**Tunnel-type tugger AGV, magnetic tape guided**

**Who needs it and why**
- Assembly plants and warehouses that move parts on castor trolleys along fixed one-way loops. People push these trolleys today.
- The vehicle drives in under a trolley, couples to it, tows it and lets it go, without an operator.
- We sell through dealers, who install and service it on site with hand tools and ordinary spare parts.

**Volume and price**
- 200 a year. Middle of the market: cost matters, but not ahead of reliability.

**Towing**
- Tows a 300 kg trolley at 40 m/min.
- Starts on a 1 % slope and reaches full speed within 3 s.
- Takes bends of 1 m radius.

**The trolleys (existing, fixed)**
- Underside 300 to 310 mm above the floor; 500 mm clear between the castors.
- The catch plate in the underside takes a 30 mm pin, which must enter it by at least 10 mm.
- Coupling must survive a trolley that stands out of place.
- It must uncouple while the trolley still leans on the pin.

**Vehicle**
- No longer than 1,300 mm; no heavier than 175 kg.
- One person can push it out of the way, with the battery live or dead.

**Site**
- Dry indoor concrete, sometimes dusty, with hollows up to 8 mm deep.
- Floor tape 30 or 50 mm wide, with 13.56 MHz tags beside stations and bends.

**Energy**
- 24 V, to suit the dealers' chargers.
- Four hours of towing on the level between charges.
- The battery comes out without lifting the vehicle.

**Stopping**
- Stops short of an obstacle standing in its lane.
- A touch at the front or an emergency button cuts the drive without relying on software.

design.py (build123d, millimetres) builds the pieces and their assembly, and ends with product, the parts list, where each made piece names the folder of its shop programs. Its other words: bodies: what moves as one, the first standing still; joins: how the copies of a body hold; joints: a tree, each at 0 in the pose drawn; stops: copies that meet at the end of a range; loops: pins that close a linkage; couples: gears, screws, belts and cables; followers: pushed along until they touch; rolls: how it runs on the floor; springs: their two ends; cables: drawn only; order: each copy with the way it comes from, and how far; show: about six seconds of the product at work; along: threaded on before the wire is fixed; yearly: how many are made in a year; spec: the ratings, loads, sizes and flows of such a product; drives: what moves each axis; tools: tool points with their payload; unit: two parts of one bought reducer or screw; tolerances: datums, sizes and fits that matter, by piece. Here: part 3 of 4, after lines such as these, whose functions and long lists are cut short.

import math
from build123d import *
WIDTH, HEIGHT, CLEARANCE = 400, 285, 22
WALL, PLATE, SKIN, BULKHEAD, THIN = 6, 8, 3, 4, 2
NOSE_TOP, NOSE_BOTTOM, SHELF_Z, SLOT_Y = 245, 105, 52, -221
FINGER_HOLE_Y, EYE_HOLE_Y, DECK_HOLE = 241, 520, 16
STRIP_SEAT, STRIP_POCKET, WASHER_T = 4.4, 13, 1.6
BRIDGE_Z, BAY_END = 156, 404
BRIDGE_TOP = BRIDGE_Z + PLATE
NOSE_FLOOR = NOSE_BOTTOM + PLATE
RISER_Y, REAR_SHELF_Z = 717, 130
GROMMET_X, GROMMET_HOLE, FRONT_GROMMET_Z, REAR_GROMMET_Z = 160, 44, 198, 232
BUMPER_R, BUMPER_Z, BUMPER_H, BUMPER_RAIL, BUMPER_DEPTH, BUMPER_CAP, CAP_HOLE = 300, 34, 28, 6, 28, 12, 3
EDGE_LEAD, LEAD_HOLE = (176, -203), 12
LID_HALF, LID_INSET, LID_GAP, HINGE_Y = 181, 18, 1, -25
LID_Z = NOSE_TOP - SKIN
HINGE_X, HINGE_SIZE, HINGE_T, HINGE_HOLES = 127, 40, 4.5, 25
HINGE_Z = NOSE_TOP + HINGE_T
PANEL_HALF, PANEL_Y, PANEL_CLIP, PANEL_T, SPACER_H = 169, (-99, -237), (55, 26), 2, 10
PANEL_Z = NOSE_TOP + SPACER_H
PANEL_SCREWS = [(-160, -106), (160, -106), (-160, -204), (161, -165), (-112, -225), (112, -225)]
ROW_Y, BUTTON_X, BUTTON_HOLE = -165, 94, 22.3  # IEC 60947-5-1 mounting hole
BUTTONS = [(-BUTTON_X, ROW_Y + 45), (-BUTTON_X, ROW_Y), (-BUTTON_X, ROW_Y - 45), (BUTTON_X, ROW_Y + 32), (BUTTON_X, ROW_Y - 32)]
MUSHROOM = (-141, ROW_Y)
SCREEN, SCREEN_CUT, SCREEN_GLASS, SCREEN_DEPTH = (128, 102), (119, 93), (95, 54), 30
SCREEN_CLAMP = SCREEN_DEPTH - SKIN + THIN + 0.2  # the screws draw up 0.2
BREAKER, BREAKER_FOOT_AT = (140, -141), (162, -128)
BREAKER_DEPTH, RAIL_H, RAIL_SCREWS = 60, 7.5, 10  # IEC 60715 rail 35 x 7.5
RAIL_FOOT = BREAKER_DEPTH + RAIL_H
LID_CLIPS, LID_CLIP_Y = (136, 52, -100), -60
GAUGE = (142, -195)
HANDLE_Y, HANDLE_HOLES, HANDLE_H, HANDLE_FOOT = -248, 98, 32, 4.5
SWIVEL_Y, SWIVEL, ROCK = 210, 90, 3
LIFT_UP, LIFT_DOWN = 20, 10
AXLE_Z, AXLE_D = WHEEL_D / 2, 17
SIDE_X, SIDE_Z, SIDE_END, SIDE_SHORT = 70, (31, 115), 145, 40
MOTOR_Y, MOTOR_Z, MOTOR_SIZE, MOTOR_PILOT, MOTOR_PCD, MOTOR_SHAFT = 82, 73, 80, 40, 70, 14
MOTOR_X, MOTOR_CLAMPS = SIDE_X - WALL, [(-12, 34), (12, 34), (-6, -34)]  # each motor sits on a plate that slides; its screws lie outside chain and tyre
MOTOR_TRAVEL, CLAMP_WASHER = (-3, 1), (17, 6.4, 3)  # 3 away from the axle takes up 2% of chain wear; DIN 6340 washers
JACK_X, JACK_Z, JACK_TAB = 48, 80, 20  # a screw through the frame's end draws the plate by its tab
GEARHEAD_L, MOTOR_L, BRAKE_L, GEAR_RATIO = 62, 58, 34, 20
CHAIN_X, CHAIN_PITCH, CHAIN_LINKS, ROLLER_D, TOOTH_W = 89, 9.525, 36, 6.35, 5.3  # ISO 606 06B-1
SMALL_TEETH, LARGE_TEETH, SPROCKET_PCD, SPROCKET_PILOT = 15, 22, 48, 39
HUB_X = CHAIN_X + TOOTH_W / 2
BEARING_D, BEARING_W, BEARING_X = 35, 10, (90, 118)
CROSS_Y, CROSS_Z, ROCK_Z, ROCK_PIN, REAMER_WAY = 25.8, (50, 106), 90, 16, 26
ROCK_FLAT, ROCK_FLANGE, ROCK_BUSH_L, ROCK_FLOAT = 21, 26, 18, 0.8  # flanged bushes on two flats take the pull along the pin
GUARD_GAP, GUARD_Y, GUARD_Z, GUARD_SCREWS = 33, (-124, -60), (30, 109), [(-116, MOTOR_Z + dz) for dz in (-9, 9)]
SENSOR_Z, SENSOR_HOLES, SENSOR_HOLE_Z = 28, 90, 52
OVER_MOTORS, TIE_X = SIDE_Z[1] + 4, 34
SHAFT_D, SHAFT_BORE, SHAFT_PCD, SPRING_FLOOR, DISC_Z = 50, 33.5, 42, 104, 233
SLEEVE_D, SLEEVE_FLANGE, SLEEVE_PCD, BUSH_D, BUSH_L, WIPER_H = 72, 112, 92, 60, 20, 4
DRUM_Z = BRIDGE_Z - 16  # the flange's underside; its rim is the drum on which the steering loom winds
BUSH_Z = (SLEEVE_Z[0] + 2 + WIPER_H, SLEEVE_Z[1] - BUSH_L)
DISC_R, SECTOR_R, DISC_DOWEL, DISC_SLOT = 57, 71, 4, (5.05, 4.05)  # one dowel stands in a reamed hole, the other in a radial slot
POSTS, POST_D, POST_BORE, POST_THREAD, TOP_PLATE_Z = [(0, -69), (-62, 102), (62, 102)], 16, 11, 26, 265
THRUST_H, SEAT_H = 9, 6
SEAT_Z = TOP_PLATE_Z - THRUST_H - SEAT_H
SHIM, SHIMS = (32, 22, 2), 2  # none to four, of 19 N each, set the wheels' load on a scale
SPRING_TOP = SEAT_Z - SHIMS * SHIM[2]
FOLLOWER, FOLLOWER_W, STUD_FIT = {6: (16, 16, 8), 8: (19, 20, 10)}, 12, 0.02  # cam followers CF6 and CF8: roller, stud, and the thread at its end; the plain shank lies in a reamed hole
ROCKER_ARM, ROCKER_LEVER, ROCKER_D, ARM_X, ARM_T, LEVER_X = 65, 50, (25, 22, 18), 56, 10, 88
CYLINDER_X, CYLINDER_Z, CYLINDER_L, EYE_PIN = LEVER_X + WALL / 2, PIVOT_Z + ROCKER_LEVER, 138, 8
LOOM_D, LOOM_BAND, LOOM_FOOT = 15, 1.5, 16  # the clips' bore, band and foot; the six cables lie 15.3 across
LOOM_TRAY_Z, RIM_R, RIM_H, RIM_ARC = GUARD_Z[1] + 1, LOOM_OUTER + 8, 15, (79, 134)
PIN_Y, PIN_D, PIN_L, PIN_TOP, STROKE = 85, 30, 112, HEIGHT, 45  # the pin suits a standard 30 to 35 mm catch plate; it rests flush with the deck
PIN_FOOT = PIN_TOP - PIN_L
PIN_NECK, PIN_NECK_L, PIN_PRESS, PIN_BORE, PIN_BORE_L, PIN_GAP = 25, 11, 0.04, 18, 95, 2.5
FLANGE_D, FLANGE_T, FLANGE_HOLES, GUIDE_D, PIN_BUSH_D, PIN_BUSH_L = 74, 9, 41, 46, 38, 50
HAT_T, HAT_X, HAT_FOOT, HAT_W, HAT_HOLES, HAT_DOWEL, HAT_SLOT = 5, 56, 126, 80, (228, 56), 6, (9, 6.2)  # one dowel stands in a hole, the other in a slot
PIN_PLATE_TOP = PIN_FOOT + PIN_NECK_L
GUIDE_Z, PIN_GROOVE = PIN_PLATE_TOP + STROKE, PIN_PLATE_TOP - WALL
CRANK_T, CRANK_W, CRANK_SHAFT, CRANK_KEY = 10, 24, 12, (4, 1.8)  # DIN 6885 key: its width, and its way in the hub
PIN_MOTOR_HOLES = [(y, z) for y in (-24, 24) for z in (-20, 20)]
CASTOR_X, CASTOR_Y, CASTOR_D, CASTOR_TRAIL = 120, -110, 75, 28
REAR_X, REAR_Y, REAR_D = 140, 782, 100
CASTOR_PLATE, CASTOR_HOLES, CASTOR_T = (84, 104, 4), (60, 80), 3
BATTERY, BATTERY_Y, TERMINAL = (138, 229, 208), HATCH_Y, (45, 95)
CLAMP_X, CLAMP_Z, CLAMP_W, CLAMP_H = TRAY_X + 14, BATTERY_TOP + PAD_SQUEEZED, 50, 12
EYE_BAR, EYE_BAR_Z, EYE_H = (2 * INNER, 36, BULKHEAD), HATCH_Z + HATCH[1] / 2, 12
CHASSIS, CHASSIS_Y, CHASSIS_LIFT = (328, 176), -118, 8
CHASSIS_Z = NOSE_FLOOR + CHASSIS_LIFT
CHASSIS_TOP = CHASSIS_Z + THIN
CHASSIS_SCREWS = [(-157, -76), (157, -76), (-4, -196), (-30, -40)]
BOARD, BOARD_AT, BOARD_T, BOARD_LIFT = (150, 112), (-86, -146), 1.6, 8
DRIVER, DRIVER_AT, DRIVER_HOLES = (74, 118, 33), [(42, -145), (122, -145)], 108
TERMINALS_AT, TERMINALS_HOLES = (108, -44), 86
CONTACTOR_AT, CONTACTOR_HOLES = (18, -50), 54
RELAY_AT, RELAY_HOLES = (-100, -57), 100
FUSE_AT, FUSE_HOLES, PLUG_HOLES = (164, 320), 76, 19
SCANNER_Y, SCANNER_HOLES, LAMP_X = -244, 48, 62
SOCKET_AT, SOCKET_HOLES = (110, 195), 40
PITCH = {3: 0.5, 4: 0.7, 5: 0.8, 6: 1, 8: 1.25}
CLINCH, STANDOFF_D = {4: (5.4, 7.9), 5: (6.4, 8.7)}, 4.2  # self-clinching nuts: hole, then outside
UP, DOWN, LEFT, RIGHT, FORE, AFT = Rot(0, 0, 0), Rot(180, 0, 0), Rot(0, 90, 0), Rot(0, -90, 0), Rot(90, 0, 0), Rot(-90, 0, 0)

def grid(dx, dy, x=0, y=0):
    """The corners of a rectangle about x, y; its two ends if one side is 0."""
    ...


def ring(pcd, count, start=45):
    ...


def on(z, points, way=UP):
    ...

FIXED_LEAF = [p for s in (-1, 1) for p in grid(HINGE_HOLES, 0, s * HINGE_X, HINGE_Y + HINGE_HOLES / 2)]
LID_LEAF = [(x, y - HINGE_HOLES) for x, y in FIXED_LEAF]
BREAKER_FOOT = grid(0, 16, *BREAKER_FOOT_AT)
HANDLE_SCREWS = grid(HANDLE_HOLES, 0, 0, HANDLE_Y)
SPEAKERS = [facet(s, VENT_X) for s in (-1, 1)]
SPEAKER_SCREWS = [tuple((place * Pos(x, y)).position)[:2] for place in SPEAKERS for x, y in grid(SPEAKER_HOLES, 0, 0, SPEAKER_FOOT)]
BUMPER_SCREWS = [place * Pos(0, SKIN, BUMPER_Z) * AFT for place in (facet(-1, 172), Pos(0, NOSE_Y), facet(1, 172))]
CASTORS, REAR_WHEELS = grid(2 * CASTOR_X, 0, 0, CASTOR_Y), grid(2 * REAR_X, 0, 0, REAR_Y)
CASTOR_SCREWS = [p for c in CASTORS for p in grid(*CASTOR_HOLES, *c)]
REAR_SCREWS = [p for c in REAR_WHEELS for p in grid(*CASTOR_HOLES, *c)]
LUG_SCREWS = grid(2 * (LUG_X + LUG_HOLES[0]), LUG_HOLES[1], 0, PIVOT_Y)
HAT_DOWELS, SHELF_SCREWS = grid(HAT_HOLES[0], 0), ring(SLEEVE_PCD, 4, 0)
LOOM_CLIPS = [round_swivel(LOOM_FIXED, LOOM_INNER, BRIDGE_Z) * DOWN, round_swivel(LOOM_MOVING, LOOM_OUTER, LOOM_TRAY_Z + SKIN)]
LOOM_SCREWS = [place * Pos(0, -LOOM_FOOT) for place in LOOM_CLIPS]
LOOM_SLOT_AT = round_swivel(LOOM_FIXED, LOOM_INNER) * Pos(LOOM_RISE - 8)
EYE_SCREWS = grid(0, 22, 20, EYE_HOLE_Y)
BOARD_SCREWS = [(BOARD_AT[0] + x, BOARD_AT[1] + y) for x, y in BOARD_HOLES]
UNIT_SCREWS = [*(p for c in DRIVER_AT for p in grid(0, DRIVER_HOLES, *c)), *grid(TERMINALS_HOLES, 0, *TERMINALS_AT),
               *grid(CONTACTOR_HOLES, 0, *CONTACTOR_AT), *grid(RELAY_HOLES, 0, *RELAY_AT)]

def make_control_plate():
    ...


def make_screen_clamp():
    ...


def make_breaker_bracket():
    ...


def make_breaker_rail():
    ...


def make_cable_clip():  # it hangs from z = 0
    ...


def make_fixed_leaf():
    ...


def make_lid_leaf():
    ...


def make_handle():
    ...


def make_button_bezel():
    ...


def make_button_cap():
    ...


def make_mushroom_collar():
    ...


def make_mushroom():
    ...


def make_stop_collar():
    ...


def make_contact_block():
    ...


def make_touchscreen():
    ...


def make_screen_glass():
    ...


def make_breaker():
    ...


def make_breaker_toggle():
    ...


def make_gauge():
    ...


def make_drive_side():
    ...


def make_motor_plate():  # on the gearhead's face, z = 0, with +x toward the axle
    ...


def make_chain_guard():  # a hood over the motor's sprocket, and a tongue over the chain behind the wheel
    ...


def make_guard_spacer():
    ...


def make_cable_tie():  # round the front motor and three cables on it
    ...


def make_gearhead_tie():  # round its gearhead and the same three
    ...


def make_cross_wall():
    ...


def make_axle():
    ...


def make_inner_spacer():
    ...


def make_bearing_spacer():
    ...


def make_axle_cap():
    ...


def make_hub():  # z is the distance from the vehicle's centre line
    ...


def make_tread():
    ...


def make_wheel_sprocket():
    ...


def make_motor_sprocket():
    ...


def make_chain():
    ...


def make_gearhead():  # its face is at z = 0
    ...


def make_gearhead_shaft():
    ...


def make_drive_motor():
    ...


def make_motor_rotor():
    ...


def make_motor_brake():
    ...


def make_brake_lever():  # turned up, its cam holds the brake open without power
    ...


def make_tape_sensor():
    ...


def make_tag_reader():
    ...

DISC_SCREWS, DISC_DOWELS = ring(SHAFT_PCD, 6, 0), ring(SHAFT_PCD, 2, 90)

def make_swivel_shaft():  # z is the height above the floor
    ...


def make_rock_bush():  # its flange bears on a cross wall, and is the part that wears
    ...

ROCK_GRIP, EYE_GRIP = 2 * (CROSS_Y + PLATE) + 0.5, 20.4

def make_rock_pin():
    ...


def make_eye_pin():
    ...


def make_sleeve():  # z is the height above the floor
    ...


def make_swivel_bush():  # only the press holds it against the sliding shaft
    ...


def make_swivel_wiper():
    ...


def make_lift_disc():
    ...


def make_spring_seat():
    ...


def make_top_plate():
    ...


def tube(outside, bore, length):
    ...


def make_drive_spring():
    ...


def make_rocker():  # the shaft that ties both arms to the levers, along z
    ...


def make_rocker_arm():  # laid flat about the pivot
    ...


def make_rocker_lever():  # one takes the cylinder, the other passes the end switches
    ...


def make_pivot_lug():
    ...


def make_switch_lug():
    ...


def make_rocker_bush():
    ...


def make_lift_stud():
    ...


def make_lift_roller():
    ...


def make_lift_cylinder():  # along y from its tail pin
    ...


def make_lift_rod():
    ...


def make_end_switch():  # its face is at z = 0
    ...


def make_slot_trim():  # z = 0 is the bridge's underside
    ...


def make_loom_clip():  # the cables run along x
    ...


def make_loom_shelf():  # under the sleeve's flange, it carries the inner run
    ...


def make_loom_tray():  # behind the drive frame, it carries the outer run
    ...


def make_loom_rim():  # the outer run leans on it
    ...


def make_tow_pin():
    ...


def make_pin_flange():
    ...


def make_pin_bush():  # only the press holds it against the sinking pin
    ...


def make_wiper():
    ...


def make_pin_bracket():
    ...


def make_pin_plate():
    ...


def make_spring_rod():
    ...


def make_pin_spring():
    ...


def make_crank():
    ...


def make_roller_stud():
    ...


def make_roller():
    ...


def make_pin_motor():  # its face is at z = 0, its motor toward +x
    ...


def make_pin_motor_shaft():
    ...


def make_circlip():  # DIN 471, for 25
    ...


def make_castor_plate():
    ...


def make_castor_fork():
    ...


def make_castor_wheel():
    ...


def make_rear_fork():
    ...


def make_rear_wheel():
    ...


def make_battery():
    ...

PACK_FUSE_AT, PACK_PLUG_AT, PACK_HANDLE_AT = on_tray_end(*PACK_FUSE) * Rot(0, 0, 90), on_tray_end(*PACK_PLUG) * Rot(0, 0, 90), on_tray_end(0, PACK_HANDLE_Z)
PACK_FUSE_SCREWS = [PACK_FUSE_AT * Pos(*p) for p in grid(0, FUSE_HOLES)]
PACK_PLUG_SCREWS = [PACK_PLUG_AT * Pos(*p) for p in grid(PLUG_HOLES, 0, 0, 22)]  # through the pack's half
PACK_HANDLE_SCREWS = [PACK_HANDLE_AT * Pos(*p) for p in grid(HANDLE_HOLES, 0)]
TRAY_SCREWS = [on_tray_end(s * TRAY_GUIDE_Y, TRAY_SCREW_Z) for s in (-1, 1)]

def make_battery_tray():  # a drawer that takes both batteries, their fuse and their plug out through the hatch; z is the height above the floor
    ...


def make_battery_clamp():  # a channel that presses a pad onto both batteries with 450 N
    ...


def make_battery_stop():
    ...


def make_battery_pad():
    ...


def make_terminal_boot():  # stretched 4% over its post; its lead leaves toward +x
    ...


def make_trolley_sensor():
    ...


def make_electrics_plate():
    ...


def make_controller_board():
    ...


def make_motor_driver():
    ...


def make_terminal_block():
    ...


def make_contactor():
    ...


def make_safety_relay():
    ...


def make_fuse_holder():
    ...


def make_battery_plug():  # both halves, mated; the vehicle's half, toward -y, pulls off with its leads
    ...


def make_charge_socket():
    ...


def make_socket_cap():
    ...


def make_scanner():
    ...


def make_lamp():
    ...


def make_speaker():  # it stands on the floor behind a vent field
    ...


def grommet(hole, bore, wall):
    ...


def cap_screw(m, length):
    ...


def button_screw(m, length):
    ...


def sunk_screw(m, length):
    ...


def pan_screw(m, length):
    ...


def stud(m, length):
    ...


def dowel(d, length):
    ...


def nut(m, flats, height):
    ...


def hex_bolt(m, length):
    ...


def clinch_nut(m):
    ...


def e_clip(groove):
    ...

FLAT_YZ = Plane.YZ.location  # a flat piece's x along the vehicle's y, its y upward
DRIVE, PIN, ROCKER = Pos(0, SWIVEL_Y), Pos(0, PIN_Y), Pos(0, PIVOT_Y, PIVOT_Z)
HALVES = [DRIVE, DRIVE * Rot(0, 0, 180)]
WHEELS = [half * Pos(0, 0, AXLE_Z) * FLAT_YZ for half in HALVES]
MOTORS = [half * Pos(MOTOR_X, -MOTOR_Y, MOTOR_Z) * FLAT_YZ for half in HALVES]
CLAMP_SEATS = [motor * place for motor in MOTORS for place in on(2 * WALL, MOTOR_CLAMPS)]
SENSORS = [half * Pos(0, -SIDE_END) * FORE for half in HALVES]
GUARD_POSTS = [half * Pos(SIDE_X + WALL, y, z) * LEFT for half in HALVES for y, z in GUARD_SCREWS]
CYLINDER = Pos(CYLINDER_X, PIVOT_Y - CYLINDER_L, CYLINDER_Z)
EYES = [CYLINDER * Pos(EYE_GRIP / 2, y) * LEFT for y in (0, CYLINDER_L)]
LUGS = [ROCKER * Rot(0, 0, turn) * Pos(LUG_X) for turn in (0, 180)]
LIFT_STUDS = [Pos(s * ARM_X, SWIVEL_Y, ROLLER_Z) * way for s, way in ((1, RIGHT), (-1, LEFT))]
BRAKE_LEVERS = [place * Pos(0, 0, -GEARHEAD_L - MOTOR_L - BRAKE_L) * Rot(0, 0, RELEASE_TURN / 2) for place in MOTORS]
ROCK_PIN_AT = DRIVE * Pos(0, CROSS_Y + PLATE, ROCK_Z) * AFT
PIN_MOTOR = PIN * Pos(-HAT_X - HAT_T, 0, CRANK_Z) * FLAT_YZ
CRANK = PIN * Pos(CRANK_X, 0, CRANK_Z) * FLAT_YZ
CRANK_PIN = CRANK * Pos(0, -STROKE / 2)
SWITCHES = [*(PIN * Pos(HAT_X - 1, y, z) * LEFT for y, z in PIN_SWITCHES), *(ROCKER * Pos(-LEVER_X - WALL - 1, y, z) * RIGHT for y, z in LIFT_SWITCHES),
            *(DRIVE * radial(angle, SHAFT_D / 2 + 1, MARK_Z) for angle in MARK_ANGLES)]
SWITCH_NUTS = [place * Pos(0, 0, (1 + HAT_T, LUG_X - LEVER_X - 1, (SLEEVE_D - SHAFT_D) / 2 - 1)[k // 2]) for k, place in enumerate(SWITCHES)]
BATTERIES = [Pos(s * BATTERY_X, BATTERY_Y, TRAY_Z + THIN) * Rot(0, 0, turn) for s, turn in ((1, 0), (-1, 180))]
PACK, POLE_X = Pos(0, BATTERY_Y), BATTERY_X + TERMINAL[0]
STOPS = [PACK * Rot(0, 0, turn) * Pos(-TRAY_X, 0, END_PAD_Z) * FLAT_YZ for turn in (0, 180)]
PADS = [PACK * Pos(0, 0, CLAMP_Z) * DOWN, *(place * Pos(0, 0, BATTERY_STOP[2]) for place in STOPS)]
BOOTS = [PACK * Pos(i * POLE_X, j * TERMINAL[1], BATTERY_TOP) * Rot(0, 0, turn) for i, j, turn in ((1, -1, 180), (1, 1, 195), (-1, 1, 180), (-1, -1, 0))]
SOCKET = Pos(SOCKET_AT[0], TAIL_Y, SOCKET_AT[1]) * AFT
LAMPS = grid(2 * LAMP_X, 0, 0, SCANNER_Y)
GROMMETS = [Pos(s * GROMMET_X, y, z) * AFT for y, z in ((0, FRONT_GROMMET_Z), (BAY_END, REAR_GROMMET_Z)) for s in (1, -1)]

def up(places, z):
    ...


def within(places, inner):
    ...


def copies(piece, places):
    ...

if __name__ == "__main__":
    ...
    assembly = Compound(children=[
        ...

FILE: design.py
        *copies(make_fixed_leaf(), on(HINGE_Z, grid(2 * HINGE_X, 0, 0, HINGE_Y))),  # Fixed leaf
        *copies(make_lid_leaf(), on(HINGE_Z, grid(2 * HINGE_X, 0, 0, HINGE_Y), Rot(0, 0, 180))),  # Lid leaf
        *copies(sunk_screw(4, 10), on(HINGE_Z, FIXED_LEAF + LID_LEAF)),  # Hinge screw
        *copies(clinch_nut(4), on(LID_Z, FIXED_LEAF + LID_LEAF + PANEL_SCREWS, DOWN) + on(CHASSIS_Z, UNIT_SCREWS, DOWN) + within([SOCKET], on(-SKIN, grid(SOCKET_HOLES, 0), DOWN))),  # Clinch nut
        *copies(clinch_nut(4), within([PACK], within(PACK_FUSE_SCREWS + PACK_PLUG_SCREWS, [Pos(0, 0, -THIN) * DOWN]))),  # Clinch nut
        *copies(make_handle(), [Pos(0, HANDLE_Y, NOSE_TOP), PACK * PACK_HANDLE_AT]),  # Handle
        *copies(sunk_screw(5, 10), up(on(NOSE_TOP, HANDLE_SCREWS) + within([PACK], PACK_HANDLE_SCREWS), HANDLE_FOOT)),  # Handle screw
        *copies(clinch_nut(5), on(LID_Z, HANDLE_SCREWS, DOWN) + within([PACK], within(PACK_HANDLE_SCREWS + on(CLAMP_Z, grid(2 * CLAMP_X, 0)), [Pos(0, 0, -THIN) * DOWN]))),  # Handle nut
        Pos(0, 0, PANEL_Z) * make_control_plate(),  # Control plate-1
        *copies(tube(8, 4.3, SPACER_H), on(NOSE_TOP, PANEL_SCREWS)),  # Spacer
        *copies(pan_screw(4, 20), on(PANEL_Z + PANEL_T, PANEL_SCREWS)),  # Spacer screw
        *copies(make_button_bezel(), on(NOSE_TOP, BUTTONS)),  # Button bezel
        Pos(*BUTTONS[0], NOSE_TOP + 8) * make_button_cap(),  # Start button-1
        Pos(*BUTTONS[1], NOSE_TOP + 8) * make_button_cap(),  # Stop button-1
        Pos(*BUTTONS[2], NOSE_TOP + 8) * make_button_cap(),  # Reset button-1
        *copies(make_button_cap(), on(NOSE_TOP + 8, BUTTONS[3:])),  # Lift button
        Pos(*MUSHROOM, NOSE_TOP) * make_stop_collar(),  # Stop collar-1
        Pos(*MUSHROOM, NOSE_TOP + 0.8) * make_mushroom_collar(),  # Mushroom body-1
        Pos(*MUSHROOM, NOSE_TOP + 8.8) * make_mushroom(),  # Mushroom-1
        *copies(make_contact_block(), on(LID_Z, [*BUTTONS, MUSHROOM])),  # Contact block
        Pos(0, ROW_Y, NOSE_TOP) * make_touchscreen(),  # Touchscreen-1
        Pos(0, ROW_Y, NOSE_TOP + 5.5) * make_screen_glass(),  # Screen glass-1
        Pos(0, ROW_Y, LID_Z) * make_screen_clamp(),  # Screen clamp-1
        *copies(pan_screw(4, 10), on(LID_Z - SCREEN_CLAMP, grid(70, 0, 0, ROW_Y), DOWN)),  # Screen screw
        Pos(*BREAKER, LID_Z) * make_breaker(),  # Breaker-1
        Pos(*BREAKER, LID_Z + 6) * make_breaker_toggle(),  # Breaker toggle-1
        Pos(*BREAKER, LID_Z) * make_breaker_bracket(),  # Breaker bracket-1
        Pos(*BREAKER, LID_Z - RAIL_FOOT) * make_breaker_rail(),  # Breaker rail-1
        *copies(pan_screw(3, 6), on(LID_Z - RAIL_FOOT + 1, grid(RAIL_SCREWS, 0, *BREAKER)) + on(LID_Z - SKIN, BREAKER_FOOT, DOWN)),  # Breaker screw
        Pos(*GAUGE, NOSE_TOP) * make_gauge(),  # Battery gauge-1
        *copies(make_cable_clip(), on(LID_Z, [(x, LID_CLIP_Y) for x in LID_CLIPS])),  # Cable clip

        *copies(make_drive_side(), HALVES),  # Drive side
        *copies(make_cross_wall(), within(HALVES, [Pos(0, -CROSS_Y, ROCK_Z) * FORE])),  # Cross wall
        WHEELS[0] * make_axle(),  # Axle-1
        *copies(make_inner_spacer(), up(WHEELS, SIDE_X + WALL)),  # Inner spacer
        *copies(make_bearing_spacer(), up(WHEELS, BEARING_X[0] + BEARING_W)),  # Bearing spacer
        *copies(tube(22.8, AXLE_D, BEARING_W), within(WHEELS, [Pos(0, 0, x) for x in BEARING_X])),  # Bearing inner ring
        *copies(tube(BEARING_D, 22.9, BEARING_W), within(WHEELS, [Pos(0, 0, x) for x in BEARING_X])),  # Bearing outer ring
        *copies(make_axle_cap(), up(WHEELS, BEARING_X[1] + BEARING_W)),  # Axle cap
        *copies(sunk_screw(6, 16), up(WHEELS, BEARING_X[1] + BEARING_W + 5)),  # Axle screw
        *copies(make_hub(), WHEELS),  # Hub
        *copies(make_tread(), WHEELS),  # Tread
        *copies(make_wheel_sprocket(), up(WHEELS, CHAIN_X)),  # Wheel sprocket
        *copies(cap_screw(5, 12), within(WHEELS, on(HUB_X - TOOTH_W, ring(SPROCKET_PCD, 4), DOWN))),  # Sprocket screw
        *copies(make_chain(), up(WHEELS, CHAIN_X)),  # Chain
        *copies(make_motor_sprocket(), up(MOTORS, CHAIN_X - MOTOR_X)),  # Motor sprocket
        *copies(stud(5, 6), within(MOTORS, [Pos(0, MOTOR_SHAFT / 2 + 8, CHAIN_X - MOTOR_X + 12) * AFT])),  # Sprocket set screw
        *copies(make_gearhead(), MOTORS),  # Gearhead
        *copies(make_gearhead_shaft(), MOTORS),  # Gearhead shaft
        *copies(make_drive_motor(), up(MOTORS, -GEARHEAD_L)),  # Drive motor
        *copies(make_motor_rotor(), up(MOTORS, -GEARHEAD_L)),  # Motor rotor
        *copies(make_motor_brake(), up(MOTORS, -GEARHEAD_L - MOTOR_L)),  # Motor brake
        *copies(make_brake_lever(), BRAKE_LEVERS),  # Brake lever
        *copies(make_motor_plate(), MOTORS),  # Motor plate
        *copies(sunk_screw(6, 16), within(MOTORS, on(WALL, ring(MOTOR_PCD, 4)))),  # Motor screw
        *copies(tube(*CLAMP_WASHER), CLAMP_SEATS),  # Slide washer
        *copies(cap_screw(6, 14), up(CLAMP_SEATS, CLAMP_WASHER[2])),  # Slide screw
        *copies(cap_screw(5, 16), within(HALVES, [Pos(JACK_X, -SIDE_END, JACK_Z) * FORE])),  # Jack screw
        *copies(make_chain_guard(), HALVES),  # Chain guard
        *copies(make_guard_spacer(), GUARD_POSTS),  # Guard spacer
        *copies(button_screw(4, 40), up(GUARD_POSTS, GUARD_GAP + THIN)),  # Guard screw
        DRIVE * Pos(-TIE_X, -MOTOR_Y, MOTOR_Z) * make_cable_tie(),  # Cable tie-1
        DRIVE * Pos(TIE_X, -MOTOR_Y, MOTOR_Z) * make_gearhead_tie(),  # Gearhead tie-1
        SENSORS[0] * make_tape_sensor(),  # Tape sensor-1
        SENSORS[1] * make_tag_reader(),  # Tag reader-1
        *copies(button_screw(4, 25), within(SENSORS, on(18, grid(SENSOR_HOLES, 0, 0, SENSOR_HOLE_Z)))),  # Sensor screw
        ROCK_PIN_AT * make_rock_pin(),  # Rock pin-1
        ROCK_PIN_AT * Pos(0, 0, -ROCK_GRIP) * DOWN * e_clip(12),  # Rock clip-1

        DRIVE * make_swivel_shaft(),  # Swivel shaft-1
        *copies(make_rock_bush(), within(HALVES, [Pos(0, ROCK_FLAT, ROCK_Z) * FORE])),  # Rock bush
        DRIVE * Pos(0, 0, DISC_Z) * make_lift_disc(),  # Lift disc-1
        *copies(button_screw(4, 16), within([DRIVE], on(DISC_Z + PLATE, DISC_SCREWS))),  # Disc screw
        *copies(dowel(DISC_DOWEL, 16), within([DRIVE], on(DISC_Z - 8.5, DISC_DOWELS))),  # Disc dowel
        DRIVE * make_sleeve(),  # Sleeve-1
        *copies(make_swivel_bush(), [DRIVE * Pos(0, 0, z) for z in BUSH_Z]),  # Swivel bush
        DRIVE * Pos(0, 0, BUSH_Z[0]) * DOWN * make_swivel_wiper(),  # Swivel wiper-1
        *copies(sunk_screw(8, 16), within([DRIVE], on(BRIDGE_TOP, ring(SLEEVE_PCD, 4)))),  # Sleeve screw
        DRIVE * Pos(0, 0, SPRING_FLOOR) * make_drive_spring(),  # Drive spring-1
        *copies(tube(*SHIM), [DRIVE * Pos(0, 0, SPRING_TOP + k * SHIM[2]) for k in range(SHIMS)]),  # Spring shim
        DRIVE * Pos(0, 0, SEAT_Z) * make_spring_seat(),  # Spring seat-1
        DRIVE * Pos(0, 0, SEAT_Z + SEAT_H) * tube(30, 17, THRUST_H),  # Thrust bearing-1
        DRIVE * Pos(0, 0, TOP_PLATE_Z) * make_top_plate(),  # Top plate-1
        *copies(hex_bolt(8, 110), within([DRIVE], on(TOP_PLATE_Z + PLATE, POSTS))),  # Post screw
        ROCKER * FLAT_YZ * make_rocker(),  # Rocker-1
        *copies(make_rocker_arm(), [ROCKER * Pos(x) * FLAT_YZ for x in (ARM_X, -ARM_X - ARM_T)]),  # Rocker arm
        *copies(make_rocker_lever(), [ROCKER * Pos(x) * FLAT_YZ for x in (LEVER_X, -LEVER_X - WALL)]),  # Rocker lever
        *copies(make_lift_stud(), LIFT_STUDS),  # Lift stud
        *copies(make_lift_roller(), up(LIFT_STUDS, 1.05)),  # Lift roller
        *copies(tube(16, 8.4, WASHER_T), up(LIFT_STUDS, -ARM_T - WASHER_T)),  # Lift washer
        *copies(nut(8, 13, 6.8), within(LIFT_STUDS, [Pos(0, 0, -ARM_T - WASHER_T) * DOWN])),  # Lift nut
        LUGS[0] * make_pivot_lug(),  # Pivot lug-1
        LUGS[1] * make_switch_lug(),  # Switch lug-1
        *copies(make_rocker_bush(), within(LUGS, [LEFT])),  # Rocker bush
        *copies(cap_screw(8, 14), on(BRIDGE_TOP + WALL, LUG_SCREWS)),  # Lug screw

        CYLINDER * make_lift_cylinder(),  # Lift cylinder-1
        CYLINDER * make_lift_rod(),  # Lift rod-1
        *copies(make_eye_pin(), EYES),  # Eye pin
        *copies(e_clip(6), within(EYES, [Pos(0, 0, -EYE_GRIP) * DOWN])),  # Eye clip
        *copies(make_end_switch(), SWITCHES),  # End switch
        *copies(nut(8, 13, 4), SWITCH_NUTS),  # Switch nut

        PIN * make_tow_pin(),  # Tow pin-1
        PIN * Pos(0, 0, PIN_PLATE_TOP - WALL) * make_pin_plate(),  # Pin plate-1
        PIN * Pos(0, 0, PIN_GROOVE - 1.25) * make_circlip(),  # Pin circlip-1
        PIN * make_pin_flange(),  # Pin flange-1
        PIN * Pos(0, 0, GUIDE_Z) * make_pin_bush(),  # Pin bush-1
        PIN * Pos(0, 0, GUIDE_Z + PIN_BUSH_L) * make_wiper(),  # Wiper-1
        *copies(sunk_screw(5, 16), on(PIN_TOP, grid(FLANGE_HOLES, FLANGE_HOLES, 0, PIN_Y))),  # Flange screw
        PIN * make_pin_bracket(),  # Pin bracket-1
        *copies(tube(16, 8.4, WASHER_T), on(BRIDGE_TOP + HAT_T, grid(*HAT_HOLES, 0, PIN_Y))),  # Bracket washer
        *copies(hex_bolt(8, 16), on(BRIDGE_TOP + HAT_T + WASHER_T, grid(*HAT_HOLES, 0, PIN_Y))),  # Bracket screw
        *copies(dowel(HAT_DOWEL, 12), within([PIN], on(BRIDGE_Z + 1, HAT_DOWELS))),  # Bracket dowel
        PIN * Pos(0, 0, BRIDGE_TOP) * make_spring_rod(),  # Spring rod-1
        PIN * Pos(0, 0, BRIDGE_Z) * DOWN * button_screw(6, 16),  # Rod screw-1
        PIN * Pos(0, 0, PIN_FOOT - PIN_GAP) * make_pin_spring(),  # Pin spring-1
        PIN_MOTOR * make_pin_motor(),  # Pin motor-1
        PIN_MOTOR * make_pin_motor_shaft(),  # Pin motor shaft-1
        *copies(button_screw(5, 12), within([PIN_MOTOR], on(HAT_T, PIN_MOTOR_HOLES))),  # Pin motor screw
        CRANK * make_crank(),  # Crank-1
        CRANK * Pos(0.01 - CRANK_W / 2, 0, CRANK_T / 2) * RIGHT * stud(4, 6),  # Crank set screw-1
        CRANK_PIN * Pos(0, 0, CRANK_T) * make_roller_stud(),  # Roller stud-1
        CRANK_PIN * Pos(0, 0, CRANK_T + 1.05) * make_roller(),  # Roller-1
        CRANK_PIN * DOWN * nut(6, 10, 5.2),  # Roller nut-1

        *copies(make_castor_plate(), on(NOSE_BOTTOM, CASTORS)),  # Castor plate
        *copies(make_castor_fork(), on(NOSE_BOTTOM, CASTORS)),  # Castor fork
        *copies(make_castor_wheel(), on(CASTOR_D / 2, [(x, y + CASTOR_TRAIL) for x, y in CASTORS], LEFT)),  # Castor wheel
        *copies(make_rear_fork(), on(REAR_SHELF_Z, REAR_WHEELS)),  # Rear fork
        *copies(make_rear_wheel(), on(REAR_D / 2, REAR_WHEELS, LEFT)),  # Rear wheel
        *copies(button_screw(8, 12), on(NOSE_BOTTOM - CASTOR_PLATE[2], CASTOR_SCREWS, DOWN) + on(REAR_SHELF_Z - CASTOR_PLATE[2], REAR_SCREWS, DOWN)),  # Castor screw

        PACK * make_battery_tray(),  # Battery tray-1
        *copies(cap_screw(6, 12), within([PACK], TRAY_SCREWS)),  # Tray screw
        *copies(make_battery(), BATTERIES),  # Battery
        *copies(button_screw(6, 10), within(BATTERIES, on(BATTERY[2] + 4, grid(0, 2 * TERMINAL[1], TERMINAL[0])))),  # Terminal screw
        *copies(make_terminal_boot(), BOOTS),  # Terminal boot
        *copies(make_battery_stop(), STOPS),  # Battery stop
        *copies(make_battery_pad(), PADS),  # Battery pad
        PACK * Pos(0, 0, CLAMP_Z) * make_battery_clamp(),  # Battery clamp-1
        *copies(button_screw(5, 8), on(CLAMP_Z + THIN, grid(2 * CLAMP_X, 0, 0, BATTERY_Y))),  # Clamp screw
        Pos(0, EYE_HOLE_Y, EYE_BAR_Z + BULKHEAD) * make_trolley_sensor(),  # Trolley sensor-1
        *copies(pan_screw(3, 16), on(EYE_BAR_Z + BULKHEAD + EYE_H, EYE_SCREWS)),  # Trolley sensor screw
        Pos(0, 0, CHASSIS_Z) * make_electrics_plate(),  # Electrics plate-1
        *copies(tube(8, 4.3, CHASSIS_LIFT), on(NOSE_FLOOR, CHASSIS_SCREWS)),  # Plate spacer
        *copies(pan_screw(4, 16), on(CHASSIS_TOP, CHASSIS_SCREWS)),  # Plate screw
        *copies(tube(STANDOFF_D, 3, THIN + BOARD_LIFT), on(CHASSIS_Z, BOARD_SCREWS)),  # Standoff
        *copies(pan_screw(3, 6), on(CHASSIS_TOP + BOARD_LIFT + BOARD_T, BOARD_SCREWS)),  # Board screw
        Pos(*BOARD_AT, CHASSIS_TOP + BOARD_LIFT) * make_controller_board(),  # Controller board-1
        *copies(make_motor_driver(), on(CHASSIS_TOP, DRIVER_AT)),  # Motor driver
        Pos(*TERMINALS_AT, CHASSIS_TOP) * make_terminal_block(),  # Terminal block-1
        Pos(*CONTACTOR_AT, CHASSIS_TOP) * make_contactor(),  # Contactor-1
        Pos(*RELAY_AT, CHASSIS_TOP) * make_safety_relay(),  # Safety relay-1
        PACK * PACK_FUSE_AT * make_fuse_holder(),  # Fuse holder-1
        Pos(*FUSE_AT, BRIDGE_TOP) * make_fuse_holder(),  # Charge fuse-1
        *copies(button_screw(4, 10), on(CHASSIS_TOP + 4, UNIT_SCREWS) + on(BRIDGE_TOP + 4, grid(0, FUSE_HOLES, *FUSE_AT))),  # Unit screw
        PACK * PACK_PLUG_AT * make_battery_plug(),  # Battery plug-1
        *copies(button_screw(4, 20), within([PACK], up(PACK_PLUG_SCREWS, 16))),  # Plug screw
        SOCKET * make_charge_socket(),  # Charge socket-1
        SOCKET * Pos(0, 0, 3) * make_socket_cap(),  # Socket cap-1
        Pos(0, SCANNER_Y, NOSE_BOTTOM) * make_scanner(),  # Obstacle scanner-1
        *copies(button_screw(4, 16), on(NOSE_FLOOR, grid(SCANNER_HOLES, 0, 0, SCANNER_Y))),  # Scanner screw
        *copies(make_lamp(), on(NOSE_BOTTOM, LAMPS, DOWN)),  # Warning lamp
        *copies(nut(12, 18, 6), on(NOSE_FLOOR, LAMPS)),  # Lamp nut
        *copies(make_speaker(), up(SPEAKERS, NOSE_FLOOR)),  # Speaker
        *copies(button_screw(4, 8), on(NOSE_FLOOR + 3, SPEAKER_SCREWS) + within([SOCKET], on(3, grid(SOCKET_HOLES, 0))) + within([PACK], up(PACK_FUSE_SCREWS, 4))),  # Foot screw
        *copies(grommet(GROMMET_HOLE, 36, BULKHEAD), GROMMETS),  # Bulkhead grommet
        LOOM_SLOT_AT * Pos(0, 0, BRIDGE_Z) * make_slot_trim(),  # Slot trim-1
        DRIVE * Pos(0, 0, DRUM_Z - THIN) * make_loom_shelf(),  # Loom shelf-1
        *copies(button_screw(4, 8), within([DRIVE], on(DRUM_Z - THIN, SHELF_SCREWS, DOWN))),  # Shelf screw
        DRIVE * Pos(0, 0, LOOM_TRAY_Z) * make_loom_tray(),  # Loom tray-1
        DRIVE * Pos(0, 0, LOOM_TRAY_Z + SKIN) * make_loom_rim(),  # Loom rim-1
        *copies(make_loom_clip(), LOOM_CLIPS),  # Loom clip
        *copies(button_screw(5, 8), up(LOOM_SCREWS, LOOM_BAND)),  # Loom screw
        Pos(*EDGE_LEAD, NOSE_BOTTOM) * grommet(LEAD_HOLE, 9, PLATE),  # Lead grommet-1
    ])


# The product

WHITE = "#e4e3de paint"


def made(name, material="mild steel S235", finish=WHITE, **more):
    return {name: {"folder": name.lower().replace(" ", "_"), "material": material, "finish": finish, **more}}


def bought(name, what, finish=None, grams=None, **more):
    return {name: {"bought": what, **({"finish": finish} if finish else {}), **({"grams": grams} if grams else {}), **more}}


def tapped(m, places, depth, male=False, pitch=None):
    """Threads that run down from each place."""
    return [{"male": male, "d": m, "pitch": pitch or PITCH[m], "from": tuple(p.position), "to": tuple((p * Pos(0, 0, -depth)).position)} for p in places]


def follower_thread(m):
    _, length, thread = FOLLOWER[m]
    return tapped(m, [Pos(0, 0, thread - length)], thread, True)


def each(name, first, last=None):
    """Copies 1 to first, or first to last."""
    return [f"{name}-{k}" for k in (range(first, last + 1) if last else range(1, first + 1))]


def one(*names):
    return [f"{name}-1" for name in names]


def put(what, way, travel=60):
    return {"put": one(what) if isinstance(what, str) and what[0] != "@" else [what] if isinstance(what, str) else what, "from": tuple(way), "travel": travel}


def lead(what, *moves):
    return {"put": what, "path": moves}


def start(*what):
    return {"put": list(what)}


X, Y, Z, NX, NY, NZ = (1, 0, 0), (0, 1, 0), (0, 0, 1), (-1, 0, 0), (0, -1, 0), (0, 0, -1)
GEARMOTOR = "brushless motor 24 V 150 W 3000 rpm with planetary gearbox 20:1, Hall sensors and brake with latching hand release"
WORM_MOTOR = "DC motor 24 V 2.9 A, 50 W at 4000 rpm, with self-locking worm gear 200:1, 8 N m at 20 rpm, keyed 12 mm shaft"
ACTUATOR = "electric cylinder 24 V 48 W 2000 N, 7 mm/s, 25 stroke, self-locking, with its own end cut-outs"
BUTTON, EDGE = "flush push button 22 mm", "safety edge 8k2, EPDM on a pre-bent aluminium rail"
SWIVEL_CASTOR, FIXED_CASTOR = "swivel castor 75 polyurethane, 130 kg", "fixed castor 100 polyurethane, 200 kg"
ZINC, BRONZE, GALVANISED = "zinc steel", "phosphor bronze", "galvanised steel DX51D"

PIECES = {}
for name in ("Left wall", "Right wall", "Front bulkhead", "Rear bulkhead", "Rear wall", "Rear floor", "Bridge", "Deck ledge", "Hatch tab", "Nose shell", "Nose top", "Lid ledge",
             "Nose floor", "Shelf", "Slot back", "Bumper carrier", "Cylinder lug", "Post", "Tray guide", "Sensor bar", "Deck", "Hatch", "Lid", "Control plate"):
    PIECES |= made(name)
for name in ("Drive side", "Cross wall", "Top plate", "Guard spacer", "Pin bracket", "Crank", "Pivot lug", "Switch lug", "Rocker arm", "Rocker lever",
             "Motor plate", "Loom shelf", "Loom tray", "Loom rim"):
    PIECES |= made(name, finish=ZINC)
for name in ("Inner spacer", "Bearing spacer", "Axle cap", "Spring seat", "Spring rod"):
    PIECES |= made(name, "free-cutting steel 11SMnPb30", ZINC)
for name in ("Axle", "Hub", "Sleeve", "Pin plate", "Rock pin", "Eye pin"):
    PIECES |= made(name, "steel C45", "blackened steel")
for name in ("Rock bush", "Rocker bush"):
    PIECES |= made(name, BRONZE, BRONZE)
for name in ("Battery tray", "Battery clamp", "Electrics plate", "Screen clamp", "Breaker bracket"):
    PIECES |= made(name, GALVANISED, ZINC)
for entry in (
    made("Long strip", "HDPE", "#e4e3de plastic"), made("Short strip", "HDPE", "#e4e3de plastic"),
    made("Chain guard", finish="black paint"), made("Battery stop", "PVC", "grey plastic"),
    made("Rocker", "structural steel S355", ZINC), made("Swivel shaft", "steel C45", "chrome"),
    made("Tread", "TPU", "#8f9a55 plastic"),
    made("Tow pin", "alloy steel 42CrMo4", "steel"), made("Lift disc", "alloy steel 42CrMo4", "blackened steel"),
    made("Pin flange", "stainless steel 303", "stainless steel"),
    made("Drive spring", "spring steel", "blackened steel"), made("Pin spring", "spring steel", "blackened steel"),
    made("Controller board", "FR4", "green plastic"),
    bought("Bumper rail", EDGE, "#303236 paint", 190, material="aluminium", threads=tapped(5, [Pos(0, 0, -BUMPER_Z) * p * Pos(0, 0, -SKIN) for p in BUMPER_SCREWS], BUMPER_RAIL)),
    bought("Bumper", EDGE, "black rubber", 200, material="rubber EPDM"), bought("Bumper cap", EDGE, "black rubber", 5, material="rubber EPDM"),
    bought("Fixed leaf", "butt hinge 40 x 40", "aluminium", 18), bought("Lid leaf", "butt hinge 40 x 40", "aluminium", 16),
    bought("Handle", "cast bow handle, 98 centres", "chrome", 110, material="stainless steel 304"),
    bought("Spacer", "spacer 8 x 4.3 x 10", "black plastic", 0.5, material="PA6"),
    bought("Plate spacer", "spacer 8 x 4.3 x 8", "black plastic", 0.4, material="PA6"),
    bought("Cable clip", "self-adhesive cable clip 30 x 24", "black plastic", 3, material="PA6"),
    *(bought(name, "cable tie 4.8 x 360", "black plastic", 2, material="PA6", flexible=True) for name in ("Cable tie", "Gearhead tie")),
    bought("Breaker rail", "DIN rail 35 x 7.5, 20 long", ZINC, 7, material=GALVANISED),
    bought("Button bezel", BUTTON, "chrome", 22, threads=tapped(22, [UP], 14, True, 1)),
    bought("Start button", BUTTON, "#1f6b3c plastic", 2), bought("Stop button", BUTTON, "#d42a26 plastic", 2),
    bought("Reset button", BUTTON, "#d9c81e plastic", 2), bought("Lift button", BUTTON, "#e6e4e4 plastic", 2),
    bought("Stop collar", "emergency stop collar 54 x 22", "#e0a81c plastic", 2),
    bought("Mushroom body", "emergency stop button 22 mm, twist release", "chrome", 25, threads=tapped(22, [UP], 14, True, 1)),
    bought("Mushroom", "emergency stop button 22 mm, twist release", "#c0182a plastic", 14),
    bought("Contact block", "contact block 24 V 3 A with ring nut M22", "dark grey plastic", 30, threads=tapped(22, [UP], 13, False, 1)),
    bought("Touchscreen", "touchscreen 4.3 inch 24 V 5 W", "#17191d plastic", 230, threads=tapped(4, on(-SCREEN_DEPTH, grid(70, 0), DOWN), 10)),
    bought("Screen glass", "touchscreen 4.3 inch 24 V 5 W", "#2c3a48 plastic", 20),
    bought("Breaker", "circuit breaker 1 pole 32 A DC", "#dcdad2 plastic", 110),
    bought("Breaker toggle", "circuit breaker 1 pole 32 A DC", "black plastic", 2),
    bought("Battery gauge", "battery gauge 24 V, snap-in", "black plastic", 25, material="PA6"),
    bought("Bearing inner ring", "BEARING 6003"), bought("Bearing outer ring", "BEARING 6003"),
    bought("Thrust bearing", "thrust ball bearing 51103", "steel", 25),
    bought("Wheel sprocket", "plate sprocket 06B-1, 22 teeth", "blackened steel", 80),
    bought("Motor sprocket", "sprocket 06B-1, 15 teeth, bore 14 with keyway", "blackened steel", 110, threads=tapped(5, [Pos(0, 15, 12) * AFT], 5.7)),
    bought("Chain", "roller chain 06B-1, 36 links", "steel", 140),
    bought("Gearhead", GEARMOTOR, "aluminium", 1600, threads=tapped(6, on(0, ring(MOTOR_PCD, 4)), 13)),
    bought("Gearhead shaft", GEARMOTOR, "steel", 95), bought("Drive motor", GEARMOTOR, "black paint", 1200),
    bought("Motor rotor", GEARMOTOR, "steel", 420), bought("Motor brake", GEARMOTOR, "dark grey paint", 450), bought("Brake lever", GEARMOTOR, "black plastic", 25),
    bought("Tape sensor", "magnetic tape sensor, 16 points, 24 V 1 W", "#24458c paint", 260),
    bought("Tag reader", "RFID reader 13.56 MHz, 24 V 1 W", "black plastic", 120),
    bought("Lift stud", "cam follower CF8, 4600 N", "steel", 15, threads=follower_thread(8)), bought("Lift roller", "cam follower CF8, 4600 N", "steel", 14),
    bought("Swivel bush", "oil-free bush 50 E6 x 60 s6 x 20, graphite bronze", BRONZE, 135, material=BRONZE),
    bought("Spring shim", "shim ring DIN 988 22 x 32 x 2", "steel", 7), bought("Slide washer", "clamping washer DIN 6340 6.4 x 17 x 3, hardened", "blackened steel", 5),
    bought("Pin bush", "oil-free bush 30 E6 x 38 s6 x 50, graphite bronze", BRONZE, 165, material=BRONZE),
    bought("Swivel wiper", "low-friction scraper 50 x 58 x 4, 15 N of drag at most", "black rubber", 3, material="rubber NBR"),
    bought("Lift cylinder", ACTUATOR, "aluminium", 850), bought("Lift rod", ACTUATOR, "chrome", 120),
    bought("End switch", "inductive switch M8 x 1, 24 V", "nickel", 15, threads=tapped(8, [Pos(0, 0, 28)], 28, True, 1)),
    bought("Pin circlip", "circlip DIN 471 25 x 1.2", "blackened steel", 2, material="spring steel", flexible=True),
    bought("Wiper", "low-friction scraper 30 x 36 x 4, 10 N of drag at most", "black rubber", 2, material="rubber NBR"),
    bought("Pin motor", WORM_MOTOR, "zinc steel", 850, threads=tapped(5, on(0, PIN_MOTOR_HOLES), 10)), bought("Pin motor shaft", WORM_MOTOR, "steel", 45),
    bought("Roller stud", "cam follower CF6", "steel", 9, threads=follower_thread(6)), bought("Roller", "cam follower CF6", "steel", 10),
    bought("Castor plate", SWIVEL_CASTOR, ZINC, 380), bought("Castor fork", SWIVEL_CASTOR, ZINC, 330), bought("Castor wheel", SWIVEL_CASTOR, "#a8322a plastic", 300),
    bought("Rear fork", FIXED_CASTOR, ZINC, 520), bought("Rear wheel", FIXED_CASTOR, "#a8322a plastic", 560),
    bought("Battery", "sealed lead-acid battery 12 V 55 Ah", "#2b2d30 plastic", 16500, threads=tapped(6, on(BATTERY[2] + 4, grid(0, 2 * TERMINAL[1], TERMINAL[0])), 12)),
    bought("Terminal boot", "battery terminal boot for an M6 post", "black rubber", 3, material="rubber EPDM"),
    bought("Battery pad", "self-adhesive EPDM foam strip 40 x 6, 220 long", "black rubber", 8, material="foam"),
    bought("Trolley sensor", "retro-reflective photoelectric sensor 24 V", "black plastic", 25),
    bought("Motor driver", "brushless motor driver 24 V 15 A with enable input, alarm output and a separately fed brake output", "#1d1f22 paint", 300),
    bought("Terminal block", "distribution block 6 ways 60 A, its control terminals behind a 10 A blade fuse", "grey plastic", 120),
    bought("Contactor", "DC contactor 24 V 50 A with mirror contact", "black plastic", 190),
    bought("Safety relay", "safety relay 24 V, 45 wide with screw feet: inputs for stop button, 8k2 edge, scanner and interlock, monitored reset and contactor feedback, two outputs of three 6 A contacts", "yellow plastic", 300),
    bought("Fuse holder", "fuse holder with MIDI fuse 40 A", "black plastic", 45), bought("Charge fuse", "fuse holder with fuse 20 A", "black plastic", 45),
    bought("Battery plug", "battery plug pair 50 A, keyed", "#b3261e plastic", 70),
    bought("Charge socket", "charge socket 24 V 20 A, keyed, 2 poles and a pilot switch", "black plastic", 35),
    bought("Socket cap", "dust cap for the charge socket", "black rubber", 3, material="rubber EPDM"),
    bought("Obstacle scanner", "infrared obstacle scanner 3 m, 24 V 4 W, 8 field sets chosen by 3 inputs, zone and fault outputs that are on while clear", "black plastic", 160, threads=tapped(4, on(0, grid(SCANNER_HOLES, 0)), 10)),
    bought("Warning lamp", "LED lamp 24 V 0.5 W, M12 stem", "#e89a1a plastic", 12, threads=tapped(12, [UP], 16, True, 1)),
    bought("Speaker", "music sounder 24 V 3 W on a foot", "#6d6f70 paint", 180),
    bought("Bulkhead grommet", "grommet 44 x 36 for 4 mm", "black rubber", 8, material="rubber EPDM"),
    bought("Slot trim", "edge trim for 8 mm plate, 110 long", "black rubber", 5, material="rubber EPDM"),
    bought("Loom clip", "rubber-lined steel P-clip 15, 14 wide", ZINC, 8),
    bought("Lead grommet", "grommet 12 x 9 for 8 mm", "black rubber", 1, material="rubber EPDM"),
):
    PIECES |= entry
# Every screw of the drive, lift and tow units, the wheels and the strips is set in medium threadlocker.
OUTSIDE_SCREWS = dict.fromkeys(("Deck screw", "Hatch screw"), WHITE) | dict.fromkeys(("Strip screw", "Strip washer", "Hinge screw", "Handle screw", "Spacer screw", "Flange screw"), "stainless steel")
for name, what in {
    "Deck screw": "ISO10642 M4x10", "Hatch screw": "ISO10642 M4x8", "Strip screw": "ISO4762 M6x12", "Strip washer": "ISO7089 M6", "Lamp nut": "ISO4035 M12x1", "Bumper screw": "ISO7380 M5x8", "Hinge screw": "ISO10642 M4x10",
    "Handle screw": "ISO10642 M5x10", "Spacer screw": "ISO7045 M4x20", "Screen screw": "ISO7045 M4x10", "Breaker screw": "ISO7045 M3x6", "Axle screw": "ISO10642 M6x16",
    "Sprocket screw": "ISO4762 M5x12", "Sprocket set screw": "ISO4026 M5x6", "Motor screw": "ISO10642 M6x16", "Sensor screw": "ISO7380 M4x25", "Rock clip": "DIN6799 12",
    "Disc screw": "ISO7380 M4x16", "Sleeve screw": "ISO10642 M8x16", "Post screw": "ISO4017 M8x110", "Lug screw": "ISO4762 M8x14", "Eye clip": "DIN6799 6",
    "Switch nut": "ISO4035 M8x1", "Flange screw": "ISO10642 M5x16", "Bracket screw": "ISO4017 M8x16", "Rod screw": "ISO7380 M6x16", "Pin motor screw": "ISO7380 M5x12",
    "Crank set screw": "ISO4026 M4x6", "Castor screw": "ISO7380 M8x12", "Tray screw": "ISO4762 M6x12", "Terminal screw": "ISO7380 M6x10",
    "Clinch nut": "CLINCH M4", "Handle nut": "CLINCH M5", "Standoff": "STANDOFF M3x10", "Board screw": "ISO7045 M3x6", "Plate screw": "ISO7045 M4x16",
    "Guard screw": "ISO7380 M4x40", "Lift nut": "ISO4032 M8", "Lift washer": "ISO7089 M8", "Bracket washer": "ISO7089 M8", "Roller nut": "ISO4032 M6",
    "Disc dowel": "ISO2338 4x16", "Bracket dowel": "ISO2338 6x12", "Clamp screw": "ISO7380 M5x8", "Loom screw": "ISO7380 M5x8",
    "Slide screw": "ISO4762 M6x14", "Jack screw": "ISO4762 M5x16", "Shelf screw": "ISO7380 M4x8",
    "Trolley sensor screw": "ISO7045 M3x16", "Unit screw": "ISO7380 M4x10", "Plug screw": "ISO7380 M4x20", "Scanner screw": "ISO7380 M4x16", "Foot screw": "ISO7380 M4x8",
}.items():
    PIECES |= bought(name, what, OUTSIDE_SCREWS.get(name))

SIDES = (("left", 1), ("right", 2))
CAPS = ["Start button-1", "Stop button-1", "Reset button-1", "Lift button-1", "Lift button-2"]

BODIES = {
    "body": one("Left wall"),
    "lid": [*one("Lid", "Handle", "Control plate", "Stop collar", "Mushroom body", "Mushroom", "Touchscreen", "Screen glass", "Screen clamp", "Breaker", "Breaker toggle", "Breaker bracket",
                 "Battery gauge"), *CAPS, *each("Lid leaf", 2), *each("Hinge screw", 5, 8), *each("Handle screw", 2), *each("Spacer", 6), *each("Spacer screw", 6), *each("Button bezel", 5),
            *each("Contact block", 6), *each("Screen screw", 2), *each("Breaker screw", 4), "Breaker rail-1", *each("Clinch nut", 5, 14), *each("Handle nut", 2), *each("Cable clip", 3)],
    "swivel shaft": [*one("Swivel shaft", "Lift disc", "Drive spring"), *each("Rock bush", 2), *each("Disc screw", 6), *each("Disc dowel", 2)],
    "drive frame": [*one("Axle", "Tape sensor", "Tag reader", "Rock pin", "Rock clip", "Cable tie", "Gearhead tie", "Loom tray", "Loom rim"), "Loom clip-2", "Loom screw-2",
                    *each("Guard spacer", 4), *each("Guard screw", 4), *each("Motor plate", 2), *each("Slide washer", 6), *each("Slide screw", 6), *each("Jack screw", 2),
                    *each("Bearing inner ring", 4), *each("Motor screw", 8), *each("Sensor screw", 4),
                    *(c for name in ("Drive side", "Cross wall", "Inner spacer", "Bearing spacer", "Axle cap", "Axle screw", "Chain", "Chain guard", "Gearhead", "Drive motor", "Motor brake") for c in each(name, 2))],
    "rocker": [*one("Rocker"), *(c for name in ("Rocker arm", "Rocker lever", "Lift stud", "Lift washer", "Lift nut") for c in each(name, 2))],
    "lift cylinder": one("Lift cylinder", "Eye pin", "Eye clip"),
    "lift rod": ["Lift rod-1", "Eye pin-2", "Eye clip-2"],
    "tow pin": one("Tow pin", "Pin plate", "Pin circlip"),
    "tow crank": one("Crank", "Crank set screw", "Pin motor shaft", "Roller stud", "Roller nut"),
    "crank roller": one("Roller"),
}
for side, k in SIDES:
    BODIES |= {
        f"{side} wheel": [f"Hub-{k}", f"Tread-{k}", f"Wheel sprocket-{k}", *each("Bearing outer ring", 2 * k - 1, 2 * k), *each("Sprocket screw", 4 * k - 3, 4 * k)],
        f"{side} gearhead shaft": [f"Gearhead shaft-{k}", f"Motor sprocket-{k}", f"Sprocket set screw-{k}"],
        f"{side} rotor": [f"Motor rotor-{k}"], f"{side} brake lever": [f"Brake lever-{k}"], f"{side} lift roller": [f"Lift roller-{k}"],
        f"{side} castor fork": [f"Castor fork-{3 - k}"], f"{side} castor wheel": [f"Castor wheel-{3 - k}"], f"{side} rear wheel": [f"Rear wheel-{3 - k}"],
    }

BETWEEN_WALLS = ("Front bulkhead", "Rear bulkhead", "Rear wall", "Rear floor", "Bridge", "Nose floor", "Nose top", "Nose shell", "Shelf", "Slot back", "Sensor bar")
WELDS = [  # MIG fillet and corner welds, ground flush outside
    *([f"{plate}-1", f"{wall}-1"] for plate in BETWEEN_WALLS for wall in ("Left wall", "Right wall")),
    one("Bridge", "Front bulkhead"), one("Bridge", "Rear bulkhead"), one("Rear floor", "Rear bulkhead"), one("Rear floor", "Rear wall"),
    one("Nose floor", "Front bulkhead"), one("Nose top", "Front bulkhead"), one("Nose shell", "Nose floor"), one("Nose shell", "Nose top"), one("Lid ledge", "Nose top"),
    one("Slot back", "Shelf"), one("Bumper carrier", "Shelf"), one("Cylinder lug", "Bridge"),
    *([post, "Bridge-1"] for post in each("Post", 3)), *([guide, "Rear floor-1"] for guide in each("Tray guide", 2)),
    *([plate, "Rocker-1"] for plate in each("Rocker arm", 2) + each("Rocker lever", 2)),
    one("Deck ledge", "Right wall"), ["Deck ledge-2", "Left wall-1"], one("Hatch tab", "Right wall"), ["Hatch tab-2", "Right wall-1"],
    *([wall, side] for wall in each("Cross wall", 2) for side in each("Drive side", 2)), ["Loom tray-1", "Drive side-2"], one("Loom rim", "Loom tray"),
]
JOINS = [
    *([*pair, "weld"] for pair in WELDS),
    *([copy, "Sleeve-1", "press"] for copy in each("Swivel bush", 2)), *([copy, "Swivel shaft-1", "press"] for copy in each("Rock bush", 2)), [*one("Pin bush", "Pin flange"), "press"],
    [*one("Pin plate", "Tow pin"), "press"], ["Rocker bush-1", "Pivot lug-1", "press"], ["Rocker bush-2", "Switch lug-1", "press"],
    *([copy, "Swivel shaft-1", "press"] for copy in each("Disc dowel", 2)), *([copy, "Bridge-1", "press"] for copy in each("Bracket dowel", 2)),
    *([f"Tread-{k}", f"Hub-{k}", "overmould"] for k in (1, 2)),
    *([f"Bearing outer ring-{k}", f"Hub-{(k + 1) // 2}", "press"] for k in range(1, 5)),
    [*one("Battery gauge", "Lid"), "snap"],
    [*one("Breaker", "Breaker rail"), "snap"],  # one of its two hooks is a sprung latch
    *([copy, sheet, "press"] for sheet, first, last in (("Nose top-1", 1, 4), ("Lid-1", 5, 14), ("Electrics plate-1", 15, 24), ("Rear wall-1", 25, 26), ("Battery tray-1", 27, 30)) for copy in each("Clinch nut", first, last)),
    *([copy, "Lid-1", "press"] for copy in each("Handle nut", 2)), *([copy, "Battery tray-1", "press"] for copy in each("Handle nut", 3, 6)),
    *([copy, "Electrics plate-1", "press"] for copy in each("Standoff", 6)),
    *([copy, "Lid-1", "glue"] for copy in each("Cable clip", 3)), ["Cable tie-1", "Drive motor-1", "tie"], ["Gearhead tie-1", "Gearhead-1", "tie"],
    *([pad, sheet, "glue"] for pad, sheet in zip(each("Battery pad", 3), ["Battery clamp-1", *each("Battery stop", 2)])), *([stop, "Battery tray-1", "glue"] for stop in each("Battery stop", 2)),
    *([f"Terminal boot-{k}", f"Battery-{(k + 1) // 2}", "press"] for k in range(1, 5)), [*one("Socket cap", "Charge socket"), "press"],
]

# The lid falls back past upright until it lies on the rounded edge of the step.
STEP_EDGE = Vector(2 * BULKHEAD - HINGE_Y, HEIGHT - 2 * BULKHEAD - HINGE_Z)
LID_OPEN = 180 - math.degrees(math.atan2(STEP_EDGE.Y, STEP_EDGE.X) + math.asin((2 * BULKHEAD - HINGE_T) / STEP_EDGE.length))


def hinge(name, on_body, at, axis, **more):
    return {"name": name, "type": "hinge", "on": on_body, "moves": name, "at": tuple(at), "axis": axis, **more}


JOINTS = [
    {"name": "tow pin", "type": "slide", "on": "body", "moves": "tow pin", "at": (0, PIN_Y, PIN_TOP), "axis": Z, "range": (0, STROKE)},
    hinge("tow crank", "body", CRANK.position, X),
    hinge("crank roller", "tow crank", (CRANK_PIN * Pos(0, 0, CRANK_T)).position, X),
    {"name": "drive unit", "type": "turn-slide", "on": "body", "moves": "swivel shaft", "at": (0, SWIVEL_Y, BRIDGE_TOP), "axis": Z,
     "range": {"slide": (-LIFT_DOWN, LIFT_UP), "turn": (-SWIVEL, SWIVEL)}},
    # The floor holds the rock, and an uneven floor turns it at any height of the unit; on a flat floor it needs the wheels raised
    hinge("drive rock", "swivel shaft", (0, SWIVEL_Y, ROCK_Z), Y, moves="drive frame", range=(-ROCK, ROCK), holds_by="load", after={"drive lift": 8}),
    hinge("rocker", "body", ROCKER.position, NX, range=(-12, 18)),
    hinge("lift cylinder", "body", CYLINDER.position, X, range=(-2, 2)),
    # The rod's stroke ends at 18.8 of lift, short of the drive unit's stop at 20
    {"name": "drive lift", "type": "slide", "on": "lift cylinder", "moves": "lift rod", "at": tuple((CYLINDER * Pos(0, CYLINDER_L / 2)).position), "axis": Y, "range": (-10, 15)},
    hinge("lid", "body", (0, HINGE_Y, HINGE_Z), NX, range=(0, LID_OPEN), holds_by=one("Lid", "Lid ledge")),  # only its weight keeps it on the ledge
]
